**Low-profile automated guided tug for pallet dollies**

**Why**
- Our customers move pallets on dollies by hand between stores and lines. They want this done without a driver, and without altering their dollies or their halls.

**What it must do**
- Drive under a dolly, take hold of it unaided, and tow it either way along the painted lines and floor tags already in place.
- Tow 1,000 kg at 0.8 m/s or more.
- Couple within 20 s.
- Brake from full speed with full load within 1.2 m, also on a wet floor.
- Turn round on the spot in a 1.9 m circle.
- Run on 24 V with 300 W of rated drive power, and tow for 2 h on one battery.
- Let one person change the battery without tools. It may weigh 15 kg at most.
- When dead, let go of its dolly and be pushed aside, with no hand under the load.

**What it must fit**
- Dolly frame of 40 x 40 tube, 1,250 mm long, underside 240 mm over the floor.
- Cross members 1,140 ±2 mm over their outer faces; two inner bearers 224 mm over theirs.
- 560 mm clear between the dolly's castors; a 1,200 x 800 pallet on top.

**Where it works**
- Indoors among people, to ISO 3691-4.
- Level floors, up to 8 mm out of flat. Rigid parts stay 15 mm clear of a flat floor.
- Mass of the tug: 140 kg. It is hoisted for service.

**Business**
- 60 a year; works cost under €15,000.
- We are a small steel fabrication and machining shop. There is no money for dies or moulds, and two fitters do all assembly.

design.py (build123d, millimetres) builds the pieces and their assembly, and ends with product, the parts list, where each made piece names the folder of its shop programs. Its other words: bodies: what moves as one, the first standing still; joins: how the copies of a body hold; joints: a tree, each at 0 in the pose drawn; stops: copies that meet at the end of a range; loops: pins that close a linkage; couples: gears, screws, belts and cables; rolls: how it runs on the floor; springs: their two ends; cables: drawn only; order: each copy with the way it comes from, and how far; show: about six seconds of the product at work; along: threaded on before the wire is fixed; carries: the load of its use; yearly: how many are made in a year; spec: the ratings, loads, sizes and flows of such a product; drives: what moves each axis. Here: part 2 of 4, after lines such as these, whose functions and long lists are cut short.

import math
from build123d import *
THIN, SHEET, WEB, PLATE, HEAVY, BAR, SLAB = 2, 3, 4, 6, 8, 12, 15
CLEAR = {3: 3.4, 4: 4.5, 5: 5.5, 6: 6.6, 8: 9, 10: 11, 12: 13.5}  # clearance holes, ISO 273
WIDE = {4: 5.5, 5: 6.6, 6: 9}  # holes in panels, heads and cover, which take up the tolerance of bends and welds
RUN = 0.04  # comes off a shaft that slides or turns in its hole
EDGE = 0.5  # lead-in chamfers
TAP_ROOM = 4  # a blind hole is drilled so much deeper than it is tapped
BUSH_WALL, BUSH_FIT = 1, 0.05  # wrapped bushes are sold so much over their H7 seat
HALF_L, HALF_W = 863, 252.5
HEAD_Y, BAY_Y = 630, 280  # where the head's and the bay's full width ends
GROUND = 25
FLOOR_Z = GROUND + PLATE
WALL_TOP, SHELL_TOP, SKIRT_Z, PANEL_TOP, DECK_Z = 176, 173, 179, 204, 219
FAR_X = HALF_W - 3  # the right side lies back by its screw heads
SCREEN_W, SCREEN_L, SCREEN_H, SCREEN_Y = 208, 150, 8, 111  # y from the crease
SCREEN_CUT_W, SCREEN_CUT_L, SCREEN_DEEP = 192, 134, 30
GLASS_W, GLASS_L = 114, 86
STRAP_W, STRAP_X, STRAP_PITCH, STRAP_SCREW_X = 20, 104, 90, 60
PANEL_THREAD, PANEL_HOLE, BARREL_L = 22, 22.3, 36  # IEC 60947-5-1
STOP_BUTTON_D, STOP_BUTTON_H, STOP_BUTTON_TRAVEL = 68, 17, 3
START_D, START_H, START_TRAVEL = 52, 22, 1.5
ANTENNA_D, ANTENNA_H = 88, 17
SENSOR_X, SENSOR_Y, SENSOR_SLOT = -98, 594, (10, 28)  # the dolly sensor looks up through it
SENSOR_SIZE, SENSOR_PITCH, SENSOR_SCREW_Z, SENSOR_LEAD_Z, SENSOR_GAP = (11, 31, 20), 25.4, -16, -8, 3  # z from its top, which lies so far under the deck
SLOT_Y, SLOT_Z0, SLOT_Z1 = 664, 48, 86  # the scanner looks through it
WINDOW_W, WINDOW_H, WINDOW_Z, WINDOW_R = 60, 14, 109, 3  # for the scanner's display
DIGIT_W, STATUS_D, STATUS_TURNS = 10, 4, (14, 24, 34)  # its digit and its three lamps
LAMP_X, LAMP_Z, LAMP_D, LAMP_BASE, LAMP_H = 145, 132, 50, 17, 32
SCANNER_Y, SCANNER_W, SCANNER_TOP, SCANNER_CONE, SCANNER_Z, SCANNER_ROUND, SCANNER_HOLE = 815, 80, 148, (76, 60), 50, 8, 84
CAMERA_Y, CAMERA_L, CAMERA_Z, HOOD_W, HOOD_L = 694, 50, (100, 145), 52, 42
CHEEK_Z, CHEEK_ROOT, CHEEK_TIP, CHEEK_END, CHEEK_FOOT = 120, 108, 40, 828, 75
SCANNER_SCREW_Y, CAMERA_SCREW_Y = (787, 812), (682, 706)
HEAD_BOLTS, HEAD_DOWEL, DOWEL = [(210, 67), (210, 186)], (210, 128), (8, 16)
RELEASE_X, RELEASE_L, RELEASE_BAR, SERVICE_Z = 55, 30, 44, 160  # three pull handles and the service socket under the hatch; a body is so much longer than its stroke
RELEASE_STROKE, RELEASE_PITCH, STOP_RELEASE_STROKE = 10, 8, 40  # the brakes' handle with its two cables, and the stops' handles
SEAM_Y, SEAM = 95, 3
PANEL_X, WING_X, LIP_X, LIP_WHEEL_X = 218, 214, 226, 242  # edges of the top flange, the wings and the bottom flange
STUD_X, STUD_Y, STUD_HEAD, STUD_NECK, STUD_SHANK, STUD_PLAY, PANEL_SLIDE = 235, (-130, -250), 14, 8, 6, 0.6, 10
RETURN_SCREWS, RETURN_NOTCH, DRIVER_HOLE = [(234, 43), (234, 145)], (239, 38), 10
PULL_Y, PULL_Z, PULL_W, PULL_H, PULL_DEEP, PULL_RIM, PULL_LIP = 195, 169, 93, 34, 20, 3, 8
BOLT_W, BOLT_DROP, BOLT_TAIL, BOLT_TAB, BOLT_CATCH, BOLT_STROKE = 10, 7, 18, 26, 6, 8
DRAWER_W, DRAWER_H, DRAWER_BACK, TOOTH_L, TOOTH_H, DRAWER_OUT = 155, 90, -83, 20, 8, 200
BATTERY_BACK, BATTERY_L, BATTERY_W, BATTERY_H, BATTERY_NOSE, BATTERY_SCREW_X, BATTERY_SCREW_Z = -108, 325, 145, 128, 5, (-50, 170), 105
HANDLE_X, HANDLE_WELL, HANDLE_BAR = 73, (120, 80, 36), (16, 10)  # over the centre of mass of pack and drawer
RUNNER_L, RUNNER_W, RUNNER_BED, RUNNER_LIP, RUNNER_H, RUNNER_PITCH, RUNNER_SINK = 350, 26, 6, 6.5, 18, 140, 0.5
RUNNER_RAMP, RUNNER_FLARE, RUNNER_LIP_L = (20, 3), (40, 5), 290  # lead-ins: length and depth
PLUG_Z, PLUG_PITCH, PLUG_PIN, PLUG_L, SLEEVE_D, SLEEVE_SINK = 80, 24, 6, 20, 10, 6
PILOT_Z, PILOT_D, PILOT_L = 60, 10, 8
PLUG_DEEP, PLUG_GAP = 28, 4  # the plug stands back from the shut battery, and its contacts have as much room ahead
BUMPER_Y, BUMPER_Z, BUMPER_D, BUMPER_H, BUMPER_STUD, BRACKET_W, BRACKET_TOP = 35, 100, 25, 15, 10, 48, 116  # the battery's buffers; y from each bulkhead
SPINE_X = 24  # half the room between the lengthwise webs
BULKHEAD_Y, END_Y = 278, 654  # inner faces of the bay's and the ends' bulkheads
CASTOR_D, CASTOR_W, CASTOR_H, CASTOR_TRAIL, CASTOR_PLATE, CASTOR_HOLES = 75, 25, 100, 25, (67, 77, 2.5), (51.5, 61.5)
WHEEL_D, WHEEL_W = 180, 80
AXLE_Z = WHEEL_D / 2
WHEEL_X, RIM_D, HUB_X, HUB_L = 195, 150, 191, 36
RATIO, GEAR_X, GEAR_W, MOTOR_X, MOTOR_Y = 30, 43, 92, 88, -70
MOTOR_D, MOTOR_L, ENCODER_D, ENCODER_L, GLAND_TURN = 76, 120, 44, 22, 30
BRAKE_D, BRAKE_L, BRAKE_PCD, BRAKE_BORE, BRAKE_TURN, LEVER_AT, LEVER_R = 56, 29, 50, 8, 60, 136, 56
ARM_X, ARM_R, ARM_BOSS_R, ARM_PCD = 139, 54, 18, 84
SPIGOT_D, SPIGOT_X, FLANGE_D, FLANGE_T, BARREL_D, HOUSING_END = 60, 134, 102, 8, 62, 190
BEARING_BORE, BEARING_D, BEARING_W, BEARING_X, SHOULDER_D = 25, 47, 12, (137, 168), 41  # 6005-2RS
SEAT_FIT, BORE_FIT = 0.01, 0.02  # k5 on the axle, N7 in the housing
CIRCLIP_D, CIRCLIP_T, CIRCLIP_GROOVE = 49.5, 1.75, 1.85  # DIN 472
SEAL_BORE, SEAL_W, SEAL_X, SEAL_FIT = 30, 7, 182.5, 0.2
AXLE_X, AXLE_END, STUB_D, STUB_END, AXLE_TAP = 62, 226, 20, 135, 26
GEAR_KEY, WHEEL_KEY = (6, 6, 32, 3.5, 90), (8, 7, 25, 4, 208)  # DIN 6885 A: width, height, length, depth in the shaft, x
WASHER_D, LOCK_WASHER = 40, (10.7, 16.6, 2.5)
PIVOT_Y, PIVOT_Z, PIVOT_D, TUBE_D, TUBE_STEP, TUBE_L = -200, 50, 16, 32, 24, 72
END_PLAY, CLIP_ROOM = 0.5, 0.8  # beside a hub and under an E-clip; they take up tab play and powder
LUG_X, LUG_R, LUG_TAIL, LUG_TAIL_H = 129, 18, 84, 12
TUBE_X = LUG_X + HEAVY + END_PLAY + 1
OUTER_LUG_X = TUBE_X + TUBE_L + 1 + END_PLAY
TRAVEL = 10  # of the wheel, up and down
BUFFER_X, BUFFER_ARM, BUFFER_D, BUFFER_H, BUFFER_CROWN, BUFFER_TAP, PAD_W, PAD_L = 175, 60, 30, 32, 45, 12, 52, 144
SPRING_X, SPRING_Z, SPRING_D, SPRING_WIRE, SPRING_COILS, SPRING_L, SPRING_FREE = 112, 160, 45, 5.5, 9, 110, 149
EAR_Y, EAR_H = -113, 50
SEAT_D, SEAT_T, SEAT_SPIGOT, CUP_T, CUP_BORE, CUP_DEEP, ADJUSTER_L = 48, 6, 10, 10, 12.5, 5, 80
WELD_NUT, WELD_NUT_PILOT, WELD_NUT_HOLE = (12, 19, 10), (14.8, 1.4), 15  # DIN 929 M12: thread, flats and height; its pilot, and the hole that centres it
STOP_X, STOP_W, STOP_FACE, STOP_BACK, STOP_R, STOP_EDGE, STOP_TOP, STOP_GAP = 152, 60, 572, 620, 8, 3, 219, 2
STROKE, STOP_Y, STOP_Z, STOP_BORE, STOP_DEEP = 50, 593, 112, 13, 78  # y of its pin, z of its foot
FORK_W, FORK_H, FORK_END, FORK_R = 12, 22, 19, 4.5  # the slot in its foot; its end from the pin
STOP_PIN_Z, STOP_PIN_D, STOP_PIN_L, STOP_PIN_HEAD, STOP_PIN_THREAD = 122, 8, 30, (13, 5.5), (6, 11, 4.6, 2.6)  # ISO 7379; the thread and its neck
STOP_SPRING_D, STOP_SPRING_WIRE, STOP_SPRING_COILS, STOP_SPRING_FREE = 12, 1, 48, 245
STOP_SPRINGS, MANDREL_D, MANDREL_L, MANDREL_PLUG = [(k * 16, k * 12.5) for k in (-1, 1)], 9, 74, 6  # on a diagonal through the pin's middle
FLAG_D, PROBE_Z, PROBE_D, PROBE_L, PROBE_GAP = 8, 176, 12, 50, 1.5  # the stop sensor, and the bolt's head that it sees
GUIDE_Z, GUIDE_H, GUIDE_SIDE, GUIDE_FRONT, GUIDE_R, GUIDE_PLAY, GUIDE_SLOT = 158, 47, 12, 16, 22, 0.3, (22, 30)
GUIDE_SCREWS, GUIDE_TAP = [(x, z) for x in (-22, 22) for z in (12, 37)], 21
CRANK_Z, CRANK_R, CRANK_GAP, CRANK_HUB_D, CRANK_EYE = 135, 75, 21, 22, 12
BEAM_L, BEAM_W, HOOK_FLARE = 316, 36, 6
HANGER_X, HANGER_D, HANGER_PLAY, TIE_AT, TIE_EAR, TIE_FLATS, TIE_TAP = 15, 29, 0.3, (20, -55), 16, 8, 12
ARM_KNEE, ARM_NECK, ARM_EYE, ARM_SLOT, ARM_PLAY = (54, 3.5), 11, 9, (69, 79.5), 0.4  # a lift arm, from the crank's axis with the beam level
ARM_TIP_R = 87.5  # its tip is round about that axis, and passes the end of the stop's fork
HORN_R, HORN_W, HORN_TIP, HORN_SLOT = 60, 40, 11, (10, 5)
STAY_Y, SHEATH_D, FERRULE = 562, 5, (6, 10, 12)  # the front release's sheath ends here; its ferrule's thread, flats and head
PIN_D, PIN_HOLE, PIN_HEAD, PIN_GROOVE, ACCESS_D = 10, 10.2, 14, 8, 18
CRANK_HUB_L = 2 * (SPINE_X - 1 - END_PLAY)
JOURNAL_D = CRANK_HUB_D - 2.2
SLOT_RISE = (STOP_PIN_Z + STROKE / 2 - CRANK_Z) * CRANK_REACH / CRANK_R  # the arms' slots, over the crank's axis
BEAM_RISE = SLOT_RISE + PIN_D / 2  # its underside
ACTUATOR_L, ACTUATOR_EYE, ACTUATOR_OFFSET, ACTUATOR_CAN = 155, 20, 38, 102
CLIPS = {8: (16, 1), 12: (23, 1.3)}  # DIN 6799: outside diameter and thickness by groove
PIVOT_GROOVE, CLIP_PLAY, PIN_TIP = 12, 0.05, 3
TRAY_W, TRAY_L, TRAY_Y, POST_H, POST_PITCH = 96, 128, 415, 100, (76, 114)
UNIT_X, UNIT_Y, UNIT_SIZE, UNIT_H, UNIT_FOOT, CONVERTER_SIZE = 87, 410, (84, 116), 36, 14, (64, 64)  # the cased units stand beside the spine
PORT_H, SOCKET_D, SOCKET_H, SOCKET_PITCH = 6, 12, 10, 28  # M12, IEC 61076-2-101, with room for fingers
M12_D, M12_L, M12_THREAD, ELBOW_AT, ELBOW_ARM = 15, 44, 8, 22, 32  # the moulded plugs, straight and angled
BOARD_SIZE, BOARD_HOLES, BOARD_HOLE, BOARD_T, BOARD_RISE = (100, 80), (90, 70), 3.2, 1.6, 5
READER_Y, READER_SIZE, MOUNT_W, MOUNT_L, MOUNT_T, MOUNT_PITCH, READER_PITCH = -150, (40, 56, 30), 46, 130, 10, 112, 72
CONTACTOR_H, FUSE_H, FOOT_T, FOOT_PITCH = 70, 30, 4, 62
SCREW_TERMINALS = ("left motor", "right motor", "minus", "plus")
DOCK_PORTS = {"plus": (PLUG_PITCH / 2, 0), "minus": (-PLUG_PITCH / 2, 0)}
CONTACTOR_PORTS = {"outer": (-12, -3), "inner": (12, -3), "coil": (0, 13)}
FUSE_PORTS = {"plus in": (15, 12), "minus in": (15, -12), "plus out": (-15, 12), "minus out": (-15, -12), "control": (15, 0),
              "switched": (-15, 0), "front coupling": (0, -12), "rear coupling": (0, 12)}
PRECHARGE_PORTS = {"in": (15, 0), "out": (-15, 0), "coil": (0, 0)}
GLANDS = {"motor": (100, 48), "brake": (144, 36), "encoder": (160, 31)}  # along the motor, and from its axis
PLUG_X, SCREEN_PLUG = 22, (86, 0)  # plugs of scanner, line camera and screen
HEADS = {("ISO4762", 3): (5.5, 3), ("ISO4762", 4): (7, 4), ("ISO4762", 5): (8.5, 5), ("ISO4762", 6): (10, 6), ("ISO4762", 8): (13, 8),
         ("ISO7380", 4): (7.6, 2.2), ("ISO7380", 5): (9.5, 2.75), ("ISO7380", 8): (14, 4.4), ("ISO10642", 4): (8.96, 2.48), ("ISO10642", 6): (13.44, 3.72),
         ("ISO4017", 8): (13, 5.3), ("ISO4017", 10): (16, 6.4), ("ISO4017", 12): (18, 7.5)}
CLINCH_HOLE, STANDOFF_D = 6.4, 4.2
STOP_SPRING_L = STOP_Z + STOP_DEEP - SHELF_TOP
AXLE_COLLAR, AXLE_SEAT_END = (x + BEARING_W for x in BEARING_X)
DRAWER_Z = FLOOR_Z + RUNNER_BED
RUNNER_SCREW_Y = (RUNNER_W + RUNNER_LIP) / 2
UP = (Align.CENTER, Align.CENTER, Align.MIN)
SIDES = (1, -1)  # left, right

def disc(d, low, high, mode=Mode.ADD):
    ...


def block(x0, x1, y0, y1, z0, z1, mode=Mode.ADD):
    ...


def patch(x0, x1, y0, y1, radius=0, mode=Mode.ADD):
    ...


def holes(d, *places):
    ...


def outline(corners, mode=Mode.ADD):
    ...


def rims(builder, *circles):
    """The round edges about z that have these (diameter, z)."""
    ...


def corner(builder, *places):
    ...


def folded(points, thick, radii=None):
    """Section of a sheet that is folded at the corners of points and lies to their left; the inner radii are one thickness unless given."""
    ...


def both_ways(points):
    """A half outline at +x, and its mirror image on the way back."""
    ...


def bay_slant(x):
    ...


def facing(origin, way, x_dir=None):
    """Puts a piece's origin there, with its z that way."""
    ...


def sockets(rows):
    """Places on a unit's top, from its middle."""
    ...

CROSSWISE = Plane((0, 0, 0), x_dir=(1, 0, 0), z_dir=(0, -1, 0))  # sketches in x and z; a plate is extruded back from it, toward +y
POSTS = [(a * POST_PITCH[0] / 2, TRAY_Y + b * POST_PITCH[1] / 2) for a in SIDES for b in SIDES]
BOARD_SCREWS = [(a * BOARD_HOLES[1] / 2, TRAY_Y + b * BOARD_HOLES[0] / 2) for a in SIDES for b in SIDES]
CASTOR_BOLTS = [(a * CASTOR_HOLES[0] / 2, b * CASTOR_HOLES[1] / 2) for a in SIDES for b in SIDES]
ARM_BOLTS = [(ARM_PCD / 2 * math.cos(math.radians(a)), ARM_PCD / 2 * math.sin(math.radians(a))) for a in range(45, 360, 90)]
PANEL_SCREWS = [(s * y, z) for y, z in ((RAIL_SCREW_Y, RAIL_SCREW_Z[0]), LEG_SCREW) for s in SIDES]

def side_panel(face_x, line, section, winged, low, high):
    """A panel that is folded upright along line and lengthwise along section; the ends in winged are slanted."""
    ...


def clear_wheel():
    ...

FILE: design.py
def make_left_panel():
    """Its bottom flange is pushed over two studs and slid back; two screws then draw its return against the middle bulkhead."""
    line = [(WING_X, -bay_slant(WING_X)[1]), (HALF_W, -BAY_Y), (HALF_W, SEAM_Y), (LIP_X, SEAM_Y)]
    section = [(LIP_X, GROUND - THIN), (HALF_W, GROUND - THIN), (HALF_W, PANEL_TOP), (PANEL_X, PANEL_TOP)]
    with BuildPart() as panel:
        add(side_panel(HALF_W, line, section, [-1], GROUND - THIN, PANEL_TOP))
        block(PANEL_X, HALF_W - 2 * THIN, SEAM_Y - 3 * THIN, SEAM_Y, PANEL_TOP - THIN, PANEL_TOP)
        clear_wheel()
        block(LIP_X, RETURN_NOTCH[0], SEAM_Y - THIN, SEAM_Y, AXLE_Z - RETURN_NOTCH[1], AXLE_Z + RETURN_NOTCH[1], Mode.SUBTRACT)
        with BuildSketch(Plane.XY.offset(GROUND)):
            wide = STUD_NECK + STUD_PLAY
            for y in STUD_Y:
                with Locations((STUD_X, y + PANEL_SLIDE / 2)):
                    SlotCenterToCenter(PANEL_SLIDE, wide, rotation=90)
                patch(LIP_X, STUD_X, y + PANEL_SLIDE - wide / 2, y + PANEL_SLIDE + wide / 2)
        extrude(amount=-THIN, mode=Mode.SUBTRACT)
        with Locations(*[facing((x, SEAM_Y, z), (0, 1, 0)) for x, z in RETURN_SCREWS]):
            Hole(CLINCH_HOLE / 2, THIN)
    return panel.part


def make_right_panel():
    half = [bay_slant(FAR_X), bay_slant(WING_X)]
    section = [(LIP_X, GROUND - THIN), (FAR_X, GROUND - THIN), (FAR_X, WALL_TOP)]
    with BuildPart() as panel:
        add(side_panel(FAR_X, [(x, -y) for x, y in half[::-1]] + half, section, SIDES, GROUND - THIN, WALL_TOP))
        clear_wheel()
        with Locations(*[facing((FAR_X, y, z), (1, 0, 0)) for y, z in PANEL_SCREWS]):
            Hole(WIDE[4] / 2, THIN)
    return panel.part


def make_battery_door():
    line = [(HALF_W, SEAM_Y + SEAM), (HALF_W, BAY_Y), bay_slant(WING_X)]
    section = [(HALF_W, GROUND + THIN), (HALF_W, PANEL_TOP), (PANEL_X, PANEL_TOP)]
    with BuildPart() as door:
        add(side_panel(HALF_W, line, section, [1], GROUND + THIN, PANEL_TOP))
        with BuildSketch(Plane.YZ.offset(HALF_W)):
            with Locations((PULL_Y, PULL_Z)):
                Rectangle(PULL_W - 2 * PULL_RIM + 0.6, PULL_H - 2 * PULL_RIM + 0.6)
        extrude(amount=-THIN, mode=Mode.SUBTRACT)
    return door.part


def make_battery_drawer():
    """The origin lies under its middle line. Each side ends in a tooth for the hold-down."""
    with BuildPart() as drawer:
        with BuildSketch(Plane.YZ.offset(DRAWER_BACK)):
            add(folded(both_ways([(-DRAWER_W / 2, DRAWER_H), (-DRAWER_W / 2, 0)]), THIN))
        extrude(amount=HALF_W - THIN - DRAWER_BACK)
        with BuildSketch(CROSSWISE):
            with Locations(*[(x, BATTERY_SCREW_Z - DRAWER_Z) for x in BATTERY_SCREW_X]):
                Circle(CLEAR[5] / 2)
        extrude(amount=DRAWER_W, both=True, mode=Mode.SUBTRACT)
        block(DRAWER_BACK + TOOTH_L, HALF_W, -DRAWER_W, DRAWER_W, DRAWER_H - TOOTH_H, DRAWER_H, Mode.SUBTRACT)
    return drawer.part


def make_runner():
    """Its bed is ramped and its lip flared at both ends, so that it serves both sides."""
    end, tip = RUNNER_L / 2, RUNNER_LIP_L / 2
    with BuildPart() as runner:
        with BuildSketch(CROSSWISE):
            outline(both_ways([(end, 0), (end, RUNNER_BED - RUNNER_RAMP[1]), (end - RUNNER_RAMP[0], RUNNER_BED)]))
        extrude(amount=-RUNNER_W)
        with BuildSketch():
            outline(both_ways([(tip, 0), (tip, RUNNER_LIP - RUNNER_FLARE[1]), (tip - RUNNER_FLARE[0], RUNNER_LIP)]))
        extrude(amount=RUNNER_H)
        with Locations((0, RUNNER_SCREW_Y, RUNNER_BED)), GridLocations(RUNNER_PITCH, 0, 3, 1):
            CounterSinkHole(CLEAR[4] / 2, HEADS["ISO10642", 4][0] / 2 + RUNNER_SINK, counter_sink_angle=90)
    return runner.part


# Drive and suspension; along a turned piece z is the tug's x

def make_swing_arm():
    top = SPRING_Z + EAR_H / 2
    with BuildPart() as arm:
        with BuildSketch(Plane.YZ) as side:
            with Locations((0, AXLE_Z)):
                Circle(ARM_R)
            with Locations((PIVOT_Y, PIVOT_Z)):
                Circle(ARM_BOSS_R)
            outline([(PIVOT_Y, PIVOT_Z - ARM_BOSS_R), (0, AXLE_Z - ARM_R + TRAVEL), (0, AXLE_Z + ARM_R),
                     (EAR_Y + HEAVY + 12, top), (EAR_Y - 12, top), (PIVOT_Y - 12, PIVOT_Z + 12)])
            holes(SPIGOT_D + 0.3, (0, AXLE_Z))
            holes(CLEAR[8], *[(y, AXLE_Z + z) for y, z in ARM_BOLTS])
            holes(TUBE_STEP, (PIVOT_Y, PIVOT_Z))
            holes(56, (EAR_Y + 8, AXLE_Z))  # lightening
        extrude(amount=HEAVY)
    return arm.part


def make_spring_ear():
    with BuildPart() as ear:
        with BuildSketch(CROSSWISE):
            RectangleRounded(2 * (ARM_X - SPRING_X), EAR_H, 2)
            holes(CLEAR[8], (0, 0))
        extrude(amount=-HEAVY)
    return ear.part


def make_buffer_pad():
    with BuildPart() as pad:
        with BuildSketch():
            RectangleRounded(PAD_W, PAD_L, 4)
        extrude(amount=HEAVY)
    return pad.part


def make_pivot_tube():
    """Its stepped end stands in the arm; it is reamed for the bushes after welding."""
    step = ARM_X + HEAVY - TUBE_X
    with BuildPart() as tube:
        disc(TUBE_STEP - 0.2, 0, step)
        disc(TUBE_D, step, TUBE_L)
        disc(PIVOT_D + 2 * BUSH_WALL, 0, TUBE_L, Mode.SUBTRACT)
        chamfer(rims(tube, (TUBE_STEP - 0.2, 0), (TUBE_D, TUBE_L), (PIVOT_D + 2 * BUSH_WALL, 0), (PIVOT_D + 2 * BUSH_WALL, TUBE_L)), EDGE)
    return tube.part


def headed_pin(d, head, grip, groove):
    """A pin for an E-clip; z = 0 under the head, the shank toward +z."""
    tip = grip + CLIP_ROOM + CLIPS[groove][1] + CLIP_PLAY + PIN_TIP
    with BuildPart() as pin:
        disc(head, -3, 0)
        disc(d - RUN, 0, grip + CLIP_ROOM)
        disc(groove, grip, tip)
        disc(d - RUN, tip - PIN_TIP, tip)
        chamfer(rims(pin, (head, -3), (d - RUN, tip)), EDGE)
    return pin.part


def make_pivot_pin():
    return headed_pin(PIVOT_D, 22, OUTER_LUG_X + HEAVY - LUG_X, PIVOT_GROOVE)


def make_spring_seat():
    spigot = SPRING_D - 2 * SPRING_WIRE - 1
    with BuildPart() as seat:
        disc(SEAT_D, 0, SEAT_T)
        disc(spigot, SEAT_T, SEAT_T + SEAT_SPIGOT)
        chamfer(rims(seat, (SEAT_D, 0), (spigot, SEAT_T + SEAT_SPIGOT)), 1)
        Hole(8 / 2)
    return seat.part


def make_spring_cup():
    """The adjusting screw's tip stands in its recess."""
    spigot = SPRING_D - 2 * SPRING_WIRE - 1
    with BuildPart() as cup:
        disc(SEAT_D, 0, CUP_T)
        disc(spigot, CUP_T, CUP_T + SEAT_SPIGOT)
        chamfer(rims(cup, (SEAT_D, 0), (spigot, CUP_T + SEAT_SPIGOT)), 1)
        disc(CUP_BORE, 0, CUP_DEEP, Mode.SUBTRACT)
    return cup.part


def make_spring():
    return make_sleeve(SPRING_D - 2 * SPRING_WIRE, SPRING_D, SPRING_L)


def make_bearing_housing():
    face, groove = ARM_X + HEAVY, BEARING_X[1] + BEARING_W
    with BuildPart() as housing:
        disc(SPIGOT_D - RUN, SPIGOT_X, face)
        disc(FLANGE_D, face, face + FLANGE_T)
        disc(BARREL_D, face + FLANGE_T, HOUSING_END)
        disc(SHOULDER_D, SPIGOT_X, HOUSING_END, Mode.SUBTRACT)
        disc(BEARING_D - BORE_FIT, BEARING_X[0], HOUSING_END, Mode.SUBTRACT)
        disc(CIRCLIP_D, groove, groove + CIRCLIP_GROOVE, Mode.SUBTRACT)
        chamfer(rims(housing, (SPIGOT_D - RUN, SPIGOT_X), (BARREL_D, HOUSING_END), (BEARING_D - BORE_FIT, HOUSING_END), (FLANGE_D, face), (FLANGE_D, face + FLANGE_T)), EDGE)
        with Locations(*[(x, y, face + FLANGE_T) for x, y in ARM_BOLTS]):
            Hole(CLEAR[8] / 2, FLANGE_T)
    return housing.part


def key_seat(key, shaft):
    """The floor of a keyway, looking out along x."""
    return Plane((shaft / 2 - key[3], 0, key[4]), x_dir=(0, 0, 1), z_dir=(1, 0, 0))


def make_axle():
    with BuildPart() as axle:
        disc(STUB_D - RUN, AXLE_X, STUB_END)
        disc(BEARING_BORE + SEAT_FIT, STUB_END, AXLE_SEAT_END)
        disc(SEAL_BORE, AXLE_COLLAR, BEARING_X[1])
        disc(BEARING_BORE - RUN, AXLE_SEAT_END, AXLE_END)
        chamfer(rims(axle, (STUB_D - RUN, AXLE_X), (BEARING_BORE + SEAT_FIT, STUB_END), (BEARING_BORE - RUN, AXLE_END)), 1)
        disc(10, AXLE_END - AXLE_TAP, AXLE_END, Mode.SUBTRACT)
        disc(8.5, AXLE_END - AXLE_TAP - TAP_ROOM, AXLE_END, Mode.SUBTRACT)
        for key, shaft in ((GEAR_KEY, STUB_D), (WHEEL_KEY, BEARING_BORE)):
            with BuildSketch(key_seat(key, shaft)):
                SlotOverall(key[2], key[0])
            extrude(amount=key[1], mode=Mode.SUBTRACT)
    return axle.part


def make_seal_ring():
    """The seal runs on it, and it clamps the outer bearing."""
    start = BEARING_X[1] + BEARING_W
    with BuildPart() as ring:
        disc(SEAL_BORE, start, HUB_X)
        disc(BEARING_BORE, start, HUB_X, Mode.SUBTRACT)
        chamfer(rims(ring, (SEAL_BORE, start), (BEARING_BORE, start)), EDGE)
    return ring.part


def make_wheel_washer():
    with BuildPart() as washer:
        disc(WASHER_D, 0, HEAVY)
        Hole(CLEAR[10] / 2)
    return washer.part


# Couplings

def stop_plan(play=0, mode=Mode.ADD):
    """About the middle of its pin."""
    patch(-STOP_W / 2 - play, STOP_W / 2 + play, STOP_FACE - STOP_Y - play, STOP_BACK - STOP_Y + play, STOP_R + play, mode)


def make_stop():
    """z = 0 is its foot, whose fork takes the lift arm. It is bored for springs on both diagonals, so that it serves left and right."""
    pin_z = STOP_PIN_Z - STOP_Z
    with BuildPart() as stop:
        with BuildSketch():
            stop_plan()
        extrude(amount=STOP_TOP - STOP_Z)
        chamfer(stop.edges().group_by(Axis.Z)[-1], STOP_EDGE)
        with BuildSketch():
            patch(-FORK_W / 2, FORK_W / 2, -STOP_W, FORK_END, FORK_R)
        extrude(amount=FORK_H, mode=Mode.SUBTRACT)
        with Locations(*[(s * x, y) for x, y in STOP_SPRINGS for s in SIDES]):
            disc(STOP_BORE, 0, STOP_DEEP, Mode.SUBTRACT)
        with Locations(facing((-STOP_W / 2, 0, pin_z), (-1, 0, 0))):  # the pin's head lies sunk, and its shoulder seats on the far leg
            CounterBoreHole((STOP_PIN_D + 0.1) / 2, (STOP_PIN_HEAD[0] + 1) / 2, STOP_PIN_HEAD[1] + 1, STOP_W / 2)
            Hole(STOP_PIN_THREAD[0] / 2, STOP_W)
        with Locations(facing((0, STOP_BACK - STOP_Y, pin_z), (0, 1, 0))):
            Hole(FLAG_D / 2, FORK_W)
    return stop.part


def make_stop_spring():
    return make_sleeve(STOP_SPRING_D - 2 * STOP_SPRING_WIRE, STOP_SPRING_D, STOP_SPRING_L)


def make_guide_block():
    """The stop slides in it. The sensor lies in the slot in its back, and the stop's flag rises into it."""
    side, front, back = STOP_W / 2 + GUIDE_SIDE, STOP_FACE - STOP_Y - GUIDE_FRONT, END_Y - STOP_Y
    with BuildPart() as guide:
        with BuildSketch() as plan:
            patch(-side, side, front, back)
            fillet(corner(plan, *[(s * side, front) for s in SIDES]), GUIDE_R)
            fillet(corner(plan, *[(s * side, back) for s in SIDES]), 3)
            stop_plan(GUIDE_PLAY, Mode.SUBTRACT)
        extrude(amount=GUIDE_H)
        chamfer(guide.faces().sort_by(Axis.Z)[0].inner_wires()[0].edges(), 1)
        block(-GUIDE_SLOT[0] / 2, GUIDE_SLOT[0] / 2, 0, back, 0, GUIDE_SLOT[1], Mode.SUBTRACT)
        with Locations(*[facing((x, back, z), (0, 1, 0)) for x, z in GUIDE_SCREWS]):
            Hole(6 / 2, GUIDE_TAP)
            Hole(5 / 2, GUIDE_TAP + TAP_ROOM)
    return guide.part


def make_lift_beam():
    """It lies on the crank's cheeks, and carries a lift arm under each end."""
    with BuildPart() as beam:
        with BuildSketch():
            RectangleRounded(BEAM_L, BEAM_W, 2)
        extrude(amount=BAR)
    return beam.part


def make_lift_arm():
    """Drawn about the crank's pivot, with the beam level. Its knee passes under the guide; the stop's pin runs in its slot."""
    (knee, top), (near, far) = ARM_KNEE, ARM_SLOT
    with BuildPart() as arm:
        with BuildSketch(Plane.YZ) as side:
            outline([(-BEAM_W / 2, BEAM_RISE), (BEAM_W / 2, BEAM_RISE), ARM_KNEE, (near, SLOT_RISE), (far, SLOT_RISE - ARM_EYE), (knee, top - ARM_NECK), (-BEAM_W / 2, BEAM_RISE - BAR)])
            fillet(corner(side, ARM_KNEE, (knee, top - ARM_NECK)), ARM_EYE)
            with Locations(((near + far) / 2, SLOT_RISE)):
                SlotCenterToCenter(far - near, 2 * ARM_EYE)
                SlotCenterToCenter(far - near, STOP_PIN_D + ARM_PLAY, mode=Mode.SUBTRACT)
            Circle(ARM_TIP_R, mode=Mode.INTERSECT)
        extrude(amount=PLATE / 2, both=True)
    return arm.part


def make_release_horn():
    """It stands on the beam's middle; the release cable's wire slides in its slot."""
    with BuildPart() as horn:
        with BuildSketch(CROSSWISE):
            outline(both_ways([(HORN_W / 2, BEAM_RISE + BAR), (HORN_TIP, HORN_R)]))
            with Locations((0, HORN_R)):
                Circle(HORN_TIP)
                SlotOverall(*HORN_SLOT, rotation=90, mode=Mode.SUBTRACT)
        extrude(amount=PLATE / 2, both=True)
    return horn.part


def make_crank_cheek():
    """Drawn about the crank's pivot, with the beam level. It ends in an open hook, so that the actuator's pin can only draw it back."""
    mouth = PIN_HOLE / 2 - CRANK_R
    with BuildPart() as cheek:
        with BuildSketch(Plane.YZ):
            outline(both_ways([(BEAM_W / 2, BEAM_RISE), (BEAM_W / 2, 0), (CRANK_EYE, -CRANK_R)]))
            with Locations((0, -CRANK_R)):
                Circle(CRANK_EYE)
            holes(CRANK_HUB_D - 2, (0, 0))
            holes(PIN_HOLE, (0, -CRANK_R))
            outline([(0, mouth), (BEAM_W / 2, mouth + HOOK_FLARE), (BEAM_W / 2, -CRANK_R - CRANK_EYE), (0, -CRANK_R - CRANK_EYE)], Mode.SUBTRACT)
        extrude(amount=WEB)
    return cheek.part


def make_crank_hub():
    """Its collar sets the cheeks apart, which are welded from the inside; it is reamed for the bushes after welding."""
    end = CRANK_HUB_L / 2
    with BuildPart() as hub:
        disc(JOURNAL_D, -end, end)
        disc(CRANK_HUB_D, -CRANK_GAP / 2, CRANK_GAP / 2)
        disc(PIN_D + 2 * BUSH_WALL, -end, end, Mode.SUBTRACT)
        chamfer(rims(hub, *[(d, s * end) for d in (JOURNAL_D, PIN_D + 2 * BUSH_WALL) for s in SIDES]), EDGE)
    return hub.part


def make_pin_hanger():
    """Two of them, tied by a standoff, hang on the crank's hub, and keep the actuator's pin on its arc when it leaves the hooks."""
    with BuildPart() as hanger:
        with BuildSketch(Plane.YZ):
            outline(both_ways([(CRANK_EYE, 0), (CRANK_EYE, -CRANK_R)]))
            Circle(HANGER_D / 2)
            with Locations((0, -CRANK_R)):
                Circle(CRANK_EYE)
            with Locations((TIE_AT[0] / 2, TIE_AT[1])):
                SlotCenterToCenter(TIE_AT[0], TIE_EAR)
            holes(JOURNAL_D + HANGER_PLAY, (0, 0))
            holes(CLEAR[5], TIE_AT)
            holes(PIN_HOLE, (0, -CRANK_R))
        extrude(amount=SHEET)
    return hanger.part


def make_long_pin():
    return headed_pin(PIN_D, PIN_HEAD, 2 * (SPINE_X + WEB), PIN_GROOVE)


def make_short_pin():
    return headed_pin(PIN_D, PIN_HEAD, 2 * (HANGER_X + SHEET), PIN_GROOVE)


def make_eye_spacer():
    length = SPINE_X - ACTUATOR_EYE / 2 - END_PLAY
    with BuildPart() as spacer:
        disc(16, 0, length)
        disc(PIN_HOLE, 0, length, Mode.SUBTRACT)
        chamfer(rims(spacer, (16, length)), EDGE)
    return spacer.part


# Carriers of the electrics

def make_board_tray():
    """It bridges the spine, over the actuator."""
    with BuildPart() as plate:
        with BuildSketch():
            with Locations((0, TRAY_Y)):
                RectangleRounded(TRAY_W, TRAY_L, 6)
            holes(CLEAR[5], *POSTS)
            holes(STANDOFF_D, *BOARD_SCREWS)
        extrude(amount=-SHEET)
    return plate.part


def make_relay_board():
    """One at each end: it reverses the actuator and passes on its end signals, switches the lamps and the buzzer, and feeds the dolly's and the stops' sensors, whose signals it hands to the safety controller."""
    with BuildPart() as board:
        with BuildSketch():
            Rectangle(*BOARD_SIZE)
            with GridLocations(*BOARD_HOLES, 2, 2):
                Circle(BOARD_HOLE / 2, mode=Mode.SUBTRACT)
        extrude(amount=BOARD_T)
    return board.part


def make_reader_mount():
    with BuildPart() as mount:
        with BuildSketch():
            RectangleRounded(MOUNT_W, MOUNT_L, 5)
            holes(CLEAR[5], *[(0, s * MOUNT_PITCH / 2) for s in SIDES])
            holes(4, *[(0, s * READER_PITCH / 2) for s in SIDES])
        extrude(amount=MOUNT_T)
    return mount.part


# Standard parts

def hexagon(flats, low, high, mode=Mode.ADD):
    with BuildSketch(Plane.XY.offset(low), mode=Mode.PRIVATE) as section:
        RegularPolygon(flats / 2, 6, major_radius=False)
    extrude(section.sketch, amount=high - low, mode=mode)


def make_screw(standard, d, length):
    across, high = HEADS[standard, d]
    with BuildPart() as screw:
        disc(d, -length, 0)
        if standard == "ISO4017":
            hexagon(across, 0, high)
        elif standard == "ISO10642":
            with Locations((0, 0, -high)):
                Cone(d / 2, across / 2, high, align=UP)
            hexagon(0.65 * d, -0.6 * high, 0, Mode.SUBTRACT)
        else:
            disc(across, 0, high)
            fillet(rims(screw, (across, high)), 0.8 * high if standard == "ISO7380" else 0.1 * d)
            hexagon(0.6 * d if standard == "ISO7380" else 0.8 * d, 0.45 * high, high, Mode.SUBTRACT)
    return screw.part


def make_flange_bolt():
    """DIN 6921 M6 x 12."""
    with BuildPart() as bolt:
        disc(6, -2 * PLATE, 0)
        disc(14.2, 0, 1.5)
        hexagon(10, 0, 6.6)
    return bolt.part


def make_stop_pin():
    """A shoulder screw; z = 0 is the end of its shoulder."""
    (head, high), (d, length, neck, relief) = STOP_PIN_HEAD, STOP_PIN_THREAD
    with BuildPart() as screw:
        disc(d, -length, -relief)
        disc(neck, -relief, 0)
        disc(STOP_PIN_D, 0, STOP_PIN_L)
        disc(head, STOP_PIN_L, STOP_PIN_L + high)
        hexagon(4, STOP_PIN_L + 0.4 * high, STOP_PIN_L + high, Mode.SUBTRACT)
    return screw.part


def make_dowel():
    with BuildPart() as dowel:
        disc(DOWEL[0], 0, DOWEL[1])
        chamfer(dowel.edges().filter_by(GeomType.CIRCLE), 0.8)
    return dowel.part


def make_nut(d, flats, high):
    with BuildPart() as nut:
        hexagon(flats, 0, high)
        Hole(d / 2)
    return nut.part


def make_weld_nut():
    (d, flats, high), (pilot, deep) = WELD_NUT, WELD_NUT_PILOT
    with BuildPart() as nut:
        hexagon(flats, 0, high)
        disc(pilot, -deep, 0)
        Hole(d / 2)
    return nut.part


def make_sleeve(bore, outside, length):
    with BuildPart() as sleeve:
        disc(outside, 0, length)
        Hole(bore / 2)
    return sleeve.part


def make_flanged_bush(bore, flange, length):
    outside = bore + 2 * BUSH_WALL + BUSH_FIT
    with BuildPart() as bush:
        disc(flange, 0, 1)
        disc(outside, 1 - length, 0)
        chamfer(rims(bush, (outside, 1 - length)), 0.3)
        Hole(bore / 2)
    return bush.part


def make_clinch_nut():
    with BuildPart() as nut:
        disc(8.7, 0, 2)
        disc(CLINCH_HOLE, -0.9, 0)
        Hole(5 / 2)
    return nut.part


def make_e_clip(groove):
    outside, thick = CLIPS[groove]
    with BuildPart() as clip:
        disc(outside, 0, thick)
        Hole(groove / 2)
        block(0, outside, -0.42 * groove, 0.42 * groove, 0, thick, Mode.SUBTRACT)
    return clip.part


def make_circlip():
    with BuildPart() as clip:
        disc(CIRCLIP_D, 0, CIRCLIP_T)
        Hole(SHOULDER_D / 2)
        block(0, CIRCLIP_D, -5, 5, 0, CIRCLIP_T, Mode.SUBTRACT)
    return clip.part


def make_lip_seal(shaft, outside, width):
    r, deep = shaft / 2, (outside - shaft) / 2
    section = [(1, 0), (1, 1), (0.75, 1), (0.7, 0.3), (0.35, 0.3), (0.35, 0.95), (0, 0.8), (0, 0.65), (0.18, 0.3), (0.18, 0)]
    with BuildPart() as seal:
        with BuildSketch(Plane.XZ):
            outline([(r + a * deep, b * width) for a, b in section])
        revolve(axis=Axis.Z)
    return seal.part


def make_key(key):
    with BuildPart() as part:
        with BuildSketch():
            SlotOverall(key[2], key[0])
        extrude(amount=key[1])
    return part.part


def make_grommet(hole, bore, panel, lip):
    with BuildPart() as grommet:
        disc(2 * hole - bore, -lip, panel + lip)
        fillet(grommet.edges().filter_by(GeomType.CIRCLE), 1)
        disc(2 * hole, 0, panel, Mode.SUBTRACT)
        disc(hole, 0, panel)
        Hole(bore / 2)
    return grommet.part


def make_post():
    with BuildPart() as post:
        hexagon(8, 0, POST_H)
        disc(5, -PLATE, 0)
        disc(5, POST_H - 10, POST_H, Mode.SUBTRACT)
    return post.part


def make_hanger_tie():
    with BuildPart() as tie:
        disc(1.18 * TIE_FLATS, 0, 2 * HANGER_X)
        chamfer(tie.edges().filter_by(GeomType.CIRCLE), 0.08 * TIE_FLATS)  # turned ends, which cut the hexagon's corners
        with BuildSketch():
            RegularPolygon(TIE_FLATS / 2, 6, major_radius=False, rotation=30)
        extrude(amount=2 * HANGER_X, mode=Mode.INTERSECT)
        for start in (0, 2 * HANGER_X - TIE_TAP):
            disc(5, start, start + TIE_TAP, Mode.SUBTRACT)
    return tie.part


def make_buffer():
    edge = (BUFFER_D / 2, BUFFER_H - BUFFER_CROWN + math.sqrt(BUFFER_CROWN**2 - (BUFFER_D / 2) ** 2))
    with BuildPart() as buffer:
        with BuildSketch(Plane.XZ):
            with BuildLine():
                Polyline((0, BUFFER_H), (0, 0), (BUFFER_D / 2, 0), edge)
                TangentArc((0, BUFFER_H), edge, tangent=(1, 0))
            make_face()
        revolve(axis=Axis.Z)
        disc(8, 0, BUFFER_TAP, Mode.SUBTRACT)
    return buffer.part

def make_battery_buffer():
    with BuildPart() as buffer:
        disc(BUMPER_D, 0, BUMPER_H)
        fillet(rims(buffer, (BUMPER_D, BUMPER_H)), 2)
        disc(6, -BUMPER_STUD, 0)
    return buffer.part


def make_cable_ferrule():
    d, flats, high = FERRULE
    with BuildPart() as ferrule:
        hexagon(flats, 0, high)
        disc(d, -PLATE - 2, 0)
        disc(SHEATH_D + 0.2, 3, high, Mode.SUBTRACT)
        Hole(1.25)
    return ferrule.part


# Bought units: the drive

def keyway(key, shaft, low, high):
    block(0, shaft / 2 + key[1] - key[3] + 0.3, -key[0] / 2, key[0] / 2, low, high, Mode.SUBTRACT)


def make_tyre():
    with BuildPart() as tyre:
        disc(WHEEL_D, WHEEL_X - WHEEL_W / 2, WHEEL_X + WHEEL_W / 2)
        fillet(tyre.edges().filter_by(GeomType.CIRCLE), 6)
        disc(RIM_D, 0, HALF_W, Mode.SUBTRACT)
    return tyre.part


def make_wheel_centre():
    with BuildPart() as centre:
        disc(RIM_D, WHEEL_X - WHEEL_W / 2, WHEEL_X + WHEEL_W / 2)
        disc(RIM_D - 10, 0, HALF_W, Mode.SUBTRACT)
        disc(RIM_D - 2, HUB_X + 12, HUB_X + 21)
        with Locations((0, 0, WHEEL_X)), PolarLocations(49, 6):
            Hole(14)
        disc(48, HUB_X, HUB_X + HUB_L)
        disc(BEARING_BORE, 0, HALF_W, Mode.SUBTRACT)
        chamfer(rims(centre, (BEARING_BORE, HUB_X)), EDGE)
        keyway(WHEEL_KEY, BEARING_BORE, HUB_X, HUB_X + HUB_L)
    return centre.part


def make_gear_case():
    with BuildPart() as case:
        block(MOTOR_Y, GEAR_W / 2, -GEAR_W / 2, GEAR_W / 2, GEAR_X, ARM_X)
        fillet(case.edges().filter_by(Axis.Z).group_by(Axis.X)[-1], 16)
        disc(78, GEAR_X + 9, ARM_X - 20, Mode.SUBTRACT)
        disc(35.1, GEAR_X + 4, ARM_X, Mode.SUBTRACT)
        disc(SPIGOT_D, SPIGOT_X - 0.5, ARM_X, Mode.SUBTRACT)
        with Locations(*[(x, y, ARM_X) for x, y in ARM_BOLTS]):
            Hole(8 / 2, 17)
        with Locations(facing((MOTOR_Y, 0, MOTOR_X), (-1, 0, 0))):
            Hole(10.05, -MOTOR_Y - 20)
    return case.part


def make_gear_output():
    with BuildPart() as output:
        disc(35, GEAR_X + 4.1, SPIGOT_X - 1)
        disc(74, MOTOR_X - 23, MOTOR_X - 11)  # crown wheel
        disc(44, GEAR_X + 9.1, MOTOR_X - 23)  # shoulders at its bearings
        disc(44, ARM_X - 30, ARM_X - 20.1)
        disc(STUB_D, AXLE_X - 4, SPIGOT_X, Mode.SUBTRACT)
        keyway(GEAR_KEY, STUB_D, AXLE_X - 4, SPIGOT_X)
    return output.part


def make_gear_input():
    with BuildPart() as pinion:
        disc(20, MOTOR_Y + 22, -0.1)
        disc(12, -20, 0, Mode.SUBTRACT)
    return pinion.part


def gland(z, radius, d):
    with Locations(facing((0, radius, z), (0, 1, 0))):
        Cylinder(d / 2, 12, align=(Align.CENTER, Align.CENTER, Align.MAX))


def make_motor_stator():
    with BuildPart() as stator:
        disc(MOTOR_D + 14, 0, 8)
        disc(MOTOR_D, 8, MOTOR_L)
        with Locations((0, 0, 8)), PolarLocations(MOTOR_D / 2 + 3, 4, 45):
            Cylinder(3.5, 4, align=UP)
        gland(*GLANDS["motor"], 14)
        disc(52, 14, MOTOR_L - 14, Mode.SUBTRACT)
        Hole(6.05)
    return stator.part


def make_motor_rotor():
    with BuildPart() as rotor:
        disc(12, -20, MOTOR_L)
        disc(BRAKE_BORE, MOTOR_L, MOTOR_L + BRAKE_L + 14)
        disc(51, 22, MOTOR_L - 36)
        disc(28, MOTOR_L - 36, MOTOR_L - 18)  # commutator
    return rotor.part


def make_brake_body():
    """An arm of its flange holds the release cable's sheath."""
    with BuildPart() as brake:
        disc(BRAKE_D, MOTOR_L + 6, MOTOR_L + BRAKE_L)
        chamfer(rims(brake, (BRAKE_D, MOTOR_L + BRAKE_L)), 1)
        disc(BRAKE_D, MOTOR_L, MOTOR_L + 2)
        block(-6, 6, 0, LEVER_R + 5, MOTOR_L, MOTOR_L + 2)
        with Locations((0, 0, MOTOR_L)), PolarLocations(BRAKE_PCD / 2, 3, 30):
            Cylinder(2.75, BRAKE_L + 3, align=UP)
        with Locations((0, LEVER_R, MOTOR_L - 12)):
            Cylinder(4.5, 12, align=UP)
            Hole(2.6)
        with Locations(facing((0, 0, LEVER_AT), (1, 0, 0))):  # the lever's pins
            Cylinder(2, BRAKE_D + 10)
        gland(*GLANDS["brake"], 7)
        disc(15, MOTOR_L, MOTOR_L + BRAKE_L, Mode.SUBTRACT)
    return brake.part


def make_brake_lever():
    """A yoke over the brake, with a stem for the cable."""
    inner = BRAKE_D / 2 + 1.5
    with BuildPart() as lever:
        with BuildSketch(Plane.XY.offset(LEVER_AT)):
            Circle(inner + 2.5)
            Circle(inner, mode=Mode.SUBTRACT)
            patch(-BRAKE_D, BRAKE_D, -BRAKE_D, -5, mode=Mode.SUBTRACT)
        extrude(amount=4, both=True)
        block(-5, 5, inner + 1, LEVER_R + 5, LEVER_AT - 1.5, LEVER_AT + 1.5)
        with Locations(facing((0, 0, LEVER_AT), (1, 0, 0))):
            Hole(2.05)
    return lever.part


def make_brake_disc():
    with BuildPart() as rotor:
        disc(BRAKE_PCD - 7, MOTOR_L + 2.2, MOTOR_L + 5.8)
        disc(14, MOTOR_L + 2.2, MOTOR_L + 14)
        disc(BRAKE_BORE, MOTOR_L, MOTOR_L + BRAKE_L, Mode.SUBTRACT)
    return rotor.part


def make_encoder():
    start = MOTOR_L + BRAKE_L
    with BuildPart() as encoder:
        disc(ENCODER_D, start, start + ENCODER_L)
        fillet(rims(encoder, (ENCODER_D, start + ENCODER_L)), 3)
        gland(*GLANDS["encoder"], 9)
        disc(30, start, start + ENCODER_L - 5, Mode.SUBTRACT)
    return encoder.part


def make_encoder_disc():
    start = MOTOR_L + BRAKE_L + 8
    with BuildPart() as code:
        disc(28, start, start + 2)
        disc(BRAKE_BORE, start, start + 2, Mode.SUBTRACT)
    return code.part


# Bought units: castor (z = 0 on its plate, the wheel trails at +y) and actuator (z from pin to pin)

CASTOR_AXLE = facing((0, CASTOR_TRAIL, CASTOR_D / 2 - CASTOR_H), (1, 0, 0))


def make_castor_plate():
    with BuildPart() as plate:
        with BuildSketch():
            RectangleRounded(*CASTOR_PLATE[:2], 6)
            holes(8.2, *CASTOR_BOLTS)
        extrude(amount=-CASTOR_PLATE[2])
        disc(46, -6.9, -CASTOR_PLATE[2])  # ball race
        disc(10, -14.1, -6.9)  # king pin
        disc(15, -16.5, -14.1)
    return plate.part


def make_castor_fork():
    with BuildPart() as fork:
        with BuildSketch(CROSSWISE):
            add(folded(both_ways([(18.5, -CASTOR_H), (18.5, -11.5)]), 2.5))
        extrude(amount=CASTOR_D, both=True)
        with BuildSketch(Plane.YZ):
            outline([(-25, -11.5), (-25, -20), (CASTOR_TRAIL - 8, -69), (CASTOR_TRAIL + 10, -63), (25, -11.5)])
            with Locations((CASTOR_TRAIL, CASTOR_D / 2 - CASTOR_H)):
                Circle(10.5)
        extrude(amount=CASTOR_D, both=True, mode=Mode.INTERSECT)
        disc(50, -11.5, -7)
        Hole(5.05)
        with Locations(CASTOR_AXLE):  # riveted axle
            Cylinder(4, 38)
    return fork.part


def make_castor_wheel():
    with BuildPart() as wheel:
        disc(CASTOR_D, -CASTOR_W / 2, CASTOR_W / 2)
        fillet(wheel.edges().filter_by(GeomType.CIRCLE), 4)
        for s in SIDES:
            disc(50, *sorted((s * 5, s * CASTOR_W)), Mode.SUBTRACT)
        disc(20, -15.8, 15.8)
        Hole(4.05)
    return wheel.part


def make_actuator_housing():
    with BuildPart() as housing:
        with BuildSketch(Plane.XY.offset(14)):
            with Locations((-ACTUATOR_OFFSET / 2, 0)):
                SlotCenterToCenter(ACTUATOR_OFFSET, 44)
        extrude(amount=30)
        block(-10, 10, -ACTUATOR_EYE / 2, ACTUATOR_EYE / 2, 0, 14)
        disc(33, 44, ACTUATOR_L - 31)
        disc(36, ACTUATOR_L - 31, ACTUATOR_L - 19)
        disc(ACTUATOR_EYE + 0.2, 42, ACTUATOR_L, Mode.SUBTRACT)
        with Locations(Rot(90, 0, 0)):
            Cylinder(10, ACTUATOR_EYE)
            Hole(PIN_HOLE / 2)
    return housing.part


def make_actuator_motor():
    with BuildPart() as motor:
        disc(34, 44, ACTUATOR_CAN)
        fillet(rims(motor, (34, ACTUATOR_CAN)), 3)
        disc(10, ACTUATOR_CAN, ACTUATOR_CAN + PORT_H)
    return motor.part


def make_actuator_rod():
    with BuildPart() as rod:
        disc(ACTUATOR_EYE, 44, ACTUATOR_L + 11)
        chamfer(rims(rod, (ACTUATOR_EYE, ACTUATOR_L + 11)), 2)
        with Locations(facing((0, 0, ACTUATOR_L), (0, 1, 0))):
            Hole(PIN_HOLE / 2)
    return rod.part


# Bought units: sensors and controls

def make_scanner():
    """It hangs head down; the origin lies on the floor under its mirror."""
    with BuildPart() as scanner:
        disc(SCANNER_W, SLOT_Z1, SCANNER_TOP)
        block(-SCANNER_W / 2, SCANNER_W / 2, -SCANNER_W / 2, 0, SLOT_Z1, SCANNER_TOP)
        with Locations(facing((PLUG_X, -SCANNER_W / 2, CHEEK_Z), (0, -1, 0))):
            Cylinder(SOCKET_D / 2, SOCKET_H, align=UP)
        with Locations(*[facing((s * SCANNER_W / 2, y - SCANNER_Y, CHEEK_Z), (s, 0, 0)) for s in SIDES for y in SCANNER_SCREW_Y]):
            Hole(5 / 2, 9)
    return scanner.part


def make_scanner_window():
    with BuildPart() as window:
        with Locations((0, 0, SCANNER_Z)):
            Cone(SCANNER_CONE[1] / 2, SCANNER_CONE[0] / 2, SLOT_Z1 - SCANNER_Z, align=UP)
        fillet(rims(window, (SCANNER_CONE[1], SCANNER_Z)), SCANNER_ROUND)
    return window.part


def make_scanner_display():
    with BuildPart() as display:
        disc(SCANNER_W + 3, WINDOW_Z - WINDOW_H / 2, WINDOW_Z + WINDOW_H / 2)
        disc(SCANNER_W, 0, SCANNER_TOP, Mode.SUBTRACT)
        block(-WINDOW_W / 2 + 4, WINDOW_W / 2 - 4, 0, SCANNER_W, 0, SCANNER_TOP, Mode.INTERSECT)
        with Locations(facing((0, SCANNER_W / 2 + 1, WINDOW_Z), (0, 1, 0))):
            Box(DIGIT_W, DIGIT_W, 1.5, align=UP)
        with Locations(*[Rot(0, 0, turn) * facing((0, SCANNER_W / 2 + 1, WINDOW_Z - STATUS_D / 2), (0, 1, 0)) for turn in STATUS_TURNS]):
            Cylinder(STATUS_D / 2, 1.5, align=UP)
    return display.part


def make_line_camera():
    with BuildPart() as camera:
        block(-SCANNER_W / 2, SCANNER_W / 2, -CAMERA_L / 2, CAMERA_L / 2, *CAMERA_Z)
        fillet(camera.edges().filter_by(Axis.Z), 4)
        with BuildSketch(Plane.XY.offset(CAMERA_Z[0])):  # shroud
            RectangleRounded(HOOD_W, HOOD_L, 6)
            RectangleRounded(HOOD_W - 4, HOOD_L - 4, 4, mode=Mode.SUBTRACT)
        extrude(amount=SLOT_Z0 + 5 - CAMERA_Z[0])
        disc(16, CAMERA_Z[0] - 10, CAMERA_Z[0])  # lens
        with Locations(facing((-PLUG_X, CAMERA_L / 2, CHEEK_Z), (0, 1, 0))):
            Cylinder(SOCKET_D / 2, SOCKET_H, align=UP)
        with Locations(*[facing((s * SCANNER_W / 2, y - CAMERA_Y, CHEEK_Z), (s, 0, 0)) for s in SIDES for y in CAMERA_SCREW_Y]):
            Hole(5 / 2, 9)
    return camera.part


def make_screen_case():
    with BuildPart() as case:
        with BuildSketch():
            RectangleRounded(SCREEN_W, SCREEN_L, 4)
        extrude(amount=SCREEN_H)
        chamfer(case.edges().group_by(Axis.Z)[-1], 1.5)
        block(4 - SCREEN_W / 2, SCREEN_W / 2 - 4, 4 - SCREEN_L / 2, SCREEN_L / 2 - 4, SCREEN_H - 1, SCREEN_H, Mode.SUBTRACT)
        with BuildSketch():
            RectangleRounded(SCREEN_CUT_W - 1, SCREEN_CUT_L - 1, 3)
        extrude(amount=-SCREEN_DEEP)
        with Locations((*SCREEN_PLUG, -SCREEN_DEEP - PORT_H)):
            Cylinder(6, PORT_H, align=UP)
        with Locations(Pos(0, 0, -SCREEN_DEEP) * Rot(180, 0, 0)), GridLocations(2 * STRAP_SCREW_X, STRAP_PITCH, 2, 2):
            Hole(4 / 2, 8)
    return case.part


def make_screen_foil():
    with BuildPart() as foil:
        with BuildSketch(Plane.XY.offset(SCREEN_H)):
            Rectangle(SCREEN_W - 8, SCREEN_L - 8)
            Rectangle(GLASS_W, GLASS_L, mode=Mode.SUBTRACT)
        extrude(amount=-1)
    return foil.part


def make_screen_glass():
    with BuildPart() as glass:
        block(-GLASS_W / 2, GLASS_W / 2, -GLASS_L / 2, GLASS_L / 2, SCREEN_H - 1, SCREEN_H)
    return glass.part


def barrel(d=PANEL_THREAD, length=BARREL_L):
    """The threaded neck of a panel fitting, and the plug at its end."""
    disc(d, PORT_H - length, 0)
    disc(12, -length, PORT_H - length)


def dome(d, low, high):
    with BuildSketch(Plane.XZ, mode=Mode.PRIVATE) as section:
        with BuildLine():
            Polyline((0, high), (0, low), (d / 2, low), (d / 2, low + 2))
            TangentArc((0, high), (d / 2, low + 2), tangent=(1, 0))
        make_face()
    revolve(section.sketch, axis=Axis.Z)


def make_stop_button_body():
    with BuildPart() as body:
        barrel()
        disc(STOP_BUTTON_D - 10, 0, 3)
        disc(12.1, -12 - STOP_BUTTON_TRAVEL, 3, Mode.SUBTRACT)
    return body.part


def make_stop_button_cap():
    with BuildPart() as cap:
        dome(STOP_BUTTON_D, STOP_BUTTON_TRAVEL + 0.2, STOP_BUTTON_H)
        disc(STOP_BUTTON_D - 9, 0, 3 + STOP_BUTTON_TRAVEL, Mode.SUBTRACT)
        disc(12, -12, 3 + STOP_BUTTON_TRAVEL)
    return cap.part


def make_start_button_body():
    with BuildPart() as body:
        barrel()
        disc(START_D - 6, 0, 9)
    return body.part


def make_start_button_ring():
    with BuildPart() as ring:
        disc(START_D, 9, 15)
        fillet(ring.edges().filter_by(GeomType.CIRCLE), 1.5)
        Hole(15.05)
    return ring.part


def make_start_button_cap():
    with BuildPart() as cap:
        disc(START_D - 3, 15 + START_TRAVEL, START_H)
        disc(30, 9 + START_TRAVEL, START_H)
        fillet(rims(cap, (START_D - 3, START_H)), 3)
    return cap.part


def make_antenna():
    with BuildPart() as antenna:
        dome(ANTENNA_D, 0, ANTENNA_H)
        barrel()
    return antenna.part


def make_lamp_body():
    with BuildPart() as body:
        barrel()
        disc(LAMP_D - 2, 0, LAMP_BASE)
    return body.part


def make_lamp_lens():
    with BuildPart() as lens:
        disc(LAMP_D, LAMP_BASE, LAMP_H - 2)
        fillet(rims(lens, (LAMP_D, LAMP_H - 2)), 5)
        with Locations((0, 0, LAMP_H - 2)):  # one facet to each diode
            Cone(4, 2, 2, align=UP)
            with PolarLocations(14, 8):
                Cone(4, 2, 2, align=UP)
    return lens.part


def make_dolly_sensor():
    """z = 0 is its top; its lens lies clear under the deck's slot."""
    w, l, h = SENSOR_SIZE
    with BuildPart() as sensor:
        block(-w / 2, w / 2, -l / 2, l / 2, -h, 0)
        with BuildSketch():
            RectangleRounded(SENSOR_SLOT[0] - 4, SENSOR_SLOT[1] - 6, 2)
        extrude(amount=1)
        with Locations(facing((0, -l / 2, SENSOR_LEAD_Z), (0, -1, 0))):
            Cylinder(3, PORT_H, align=UP)
        with Locations(*[facing((0, s * SENSOR_PITCH / 2, SENSOR_SCREW_Z), (1, 0, 0)) for s in SIDES]):
            Hole(CLEAR[3] / 2)
    return sensor.part


def make_stop_sensor():
    """z = 0 is the face that looks at the stop's flag."""
    with BuildPart() as sensor:
        disc(PROBE_D, 0, PROBE_L)
        disc(7, PROBE_L, PROBE_L + PORT_H)
    return sensor.part


def make_service_socket():
    with BuildPart() as socket:
        barrel()
        disc(28, 0, 8)  # its cap
        fillet(rims(socket, (28, 8)), 2)
    return socket.part


def make_release_body(stroke, cables):
    """The sheaths of its cables end in its floor."""
    floor = 3 - RELEASE_L - stroke
    with BuildPart() as body:
        disc(PANEL_THREAD, floor - 3, 0)
        disc(28, 0, 4)
        disc(17, floor, floor + 4 + stroke, Mode.SUBTRACT)
        disc(8.1, floor, 4, Mode.SUBTRACT)
        with Locations((0, 0, floor)), GridLocations(RELEASE_PITCH, 0, cables, 1):
            Hole(SHEATH_D / 2 + 0.1, 3)
    return body.part


def make_release_handle(stroke):
    floor = 3 - RELEASE_L - stroke
    with BuildPart() as handle:
        disc(16.8, floor, floor + 4)
        disc(8, floor, 34)
        with Locations(facing((0, 0, 34), (1, 0, 0))):
            Cylinder(7, RELEASE_BAR)
    return handle.part


def make_straight_plug():
    with BuildPart() as plug:
        disc(M12_D, 0, M12_L - 12)
        disc(9, 0, M12_L)
        disc(SOCKET_D, 0, M12_THREAD, Mode.SUBTRACT)
        Hole(2.6)  # it is moulded round its cable
    return plug.part


def make_angled_plug():
    with BuildPart() as plug:
        disc(M12_D, 0, ELBOW_AT + 8)
        with Locations(facing((0, 0, ELBOW_AT), (1, 0, 0))):
            Cylinder(5.5, ELBOW_ARM, align=UP)
        disc(SOCKET_D, 0, M12_THREAD, Mode.SUBTRACT)
    return plug.part


def make_tag_reader():
    w, l, h = READER_SIZE
    with BuildPart() as reader:
        block(-w / 2, w / 2, -l / 2, l / 2, 0, h)
        fillet(reader.edges().filter_by(Axis.Z), 4)
        block(-8, 8, -READER_PITCH / 2 - 6, READER_PITCH / 2 + 6, 0, FOOT_T)
        disc(12, h, h + PORT_H)
        with GridLocations(0, READER_PITCH, 1, 2):
            Hole(CLEAR[4] / 2)
    return reader.part


def make_control_unit(size, ports):
    """A cased unit on two feet, with a keyed socket or a screw terminal for each cable."""
    with BuildPart() as unit:
        with BuildSketch():
            RectangleRounded(*size, 4)
        extrude(amount=UNIT_H)
        chamfer(unit.edges().group_by(Axis.Z)[-1], 1.5)
        Box(size[0] - 20, size[1] + 2 * UNIT_FOOT, FOOT_T, align=UP)
        with GridLocations(0, size[1] + UNIT_FOOT, 1, 2):
            Hole(CLEAR[5] / 2)
        for name, (x, y) in sockets(ports).items():
            with Locations((x, y, UNIT_H)):
                Box(16, 16, SOCKET_H, align=UP) if name in SCREW_TERMINALS else Cylinder(SOCKET_D / 2, SOCKET_H, align=UP)
    return unit.part


# Bought units: supply

def feet():
    with Locations((0, 0, 0)):
        Box(FOOT_PITCH + 14, 16, FOOT_T, align=UP)
    with GridLocations(FOOT_PITCH, 0, 2, 1):
        Hole(CLEAR[5] / 2)


def terminals(places, z):
    with Locations(*[(x, y, z) for x, y in places]):
        Cylinder(4.5, PORT_H, align=UP)


def make_battery():
    """Its tapered nose leads the drawer in. Only its four bosses touch the drawer's sides; its contacts lie sunk, out of a finger's reach."""
    inner, base = DRAWER_W / 2 - THIN, DRAWER_Z + THIN
    bosses = [facing((x, s * inner, BATTERY_SCREW_Z - base), (0, s, 0)) for s in SIDES for x in BATTERY_SCREW_X]
    mouths = [facing((BATTERY_BACK, s * PLUG_PITCH / 2, PLUG_Z - base), (-1, 0, 0)) for s in SIDES]
    with BuildPart() as pack:
        block(BATTERY_BACK, BATTERY_BACK + BATTERY_L, -BATTERY_W / 2, BATTERY_W / 2, 0, BATTERY_H)
        fillet(pack.edges().filter_by(Axis.X), 6)
        chamfer(pack.edges().group_by(Axis.X)[0], BATTERY_NOSE)
        with Locations((HANDLE_X, 0, BATTERY_H)):  # the handle lies flush, over a well for the fingers
            Box(*HANDLE_WELL, align=(Align.CENTER, Align.CENTER, Align.MAX), mode=Mode.SUBTRACT)
            Box(HANDLE_WELL[0], *HANDLE_BAR, align=(Align.CENTER, Align.CENTER, Align.MAX))
        with Locations(*bosses):
            disc(16, BATTERY_W / 2 - inner, 0)
            Hole(5 / 2, 10)
        with Locations(*mouths):
            CounterSinkHole(PLUG_PIN / 2 + 0.5, PLUG_PIN, PLUG_L, 90)
            disc(SLEEVE_D, -PLUG_L - PLUG_GAP - 1, -SLEEVE_SINK, Mode.SUBTRACT)
        with Locations(facing((BATTERY_BACK, 0, PILOT_Z - base), (-1, 0, 0))):
            Hole(PILOT_D / 2 + 0.5, PILOT_L + PLUG_GAP + 1)
    return pack.part


def make_plug_pin():
    """A pin for the battery's sleeve, with a post for its cable."""
    face, height = -PLUG_DEEP / 2, PLUG_Z - FLOOR_Z
    with BuildPart() as pin:
        with Locations(facing((0, 0, height), (0, -1, 0))):
            disc(PLUG_PIN, 0, PLUG_L + PLUG_GAP - face)
        chamfer(pin.edges().sort_by(Axis.Y)[0], 1)
        block(-5, 5, face + 3, 6, height - 5, height + 5)
        disc(9, height + 5, CONTACTOR_H + PORT_H)
    return pin.part


def make_battery_plug():
    """Its pins look along -y. The short nose under them carries the pilot and data contacts, which part first."""
    face = -PLUG_DEEP / 2
    with BuildPart() as plug:
        block(-24, 24, face, -face, 0, CONTACTOR_H)
        feet()
        terminals([(0, 0)], CONTACTOR_H)
        with Locations(facing((0, face, PILOT_Z - FLOOR_Z), (0, -1, 0))):
            disc(PILOT_D, 0, PILOT_L + PLUG_GAP)
        with Locations(*DOCK_PORTS.values()):
            add(make_plug_pin(), mode=Mode.SUBTRACT)
    return plug.part


def make_contactor():
    with BuildPart() as contactor:
        disc(44, 0, CONTACTOR_H)
        fillet(rims(contactor, (44, CONTACTOR_H)), 2)
        feet()
        terminals(CONTACTOR_PORTS.values(), CONTACTOR_H)
    return contactor.part


def terminal_box(length, ports):
    with BuildPart() as box:
        block(-24, 24, -length / 2, length / 2, 0, FUSE_H)
        fillet(box.edges().filter_by(Axis.Z), 3)
        feet()
        terminals(ports.values(), FUSE_H)
    return box.part


def make_fuse_box():
    return terminal_box(40, FUSE_PORTS)


def make_precharge_relay():
    return terminal_box(26, PRECHARGE_PORTS)


# Bought units: fittings

def bolt_way(start, end, low, high, play=0, mode=Mode.ADD):
    block(start, end, -BOLT_DROP - BOLT_W / 2 - play, BOLT_W / 2 - BOLT_DROP + play, low, high, mode)
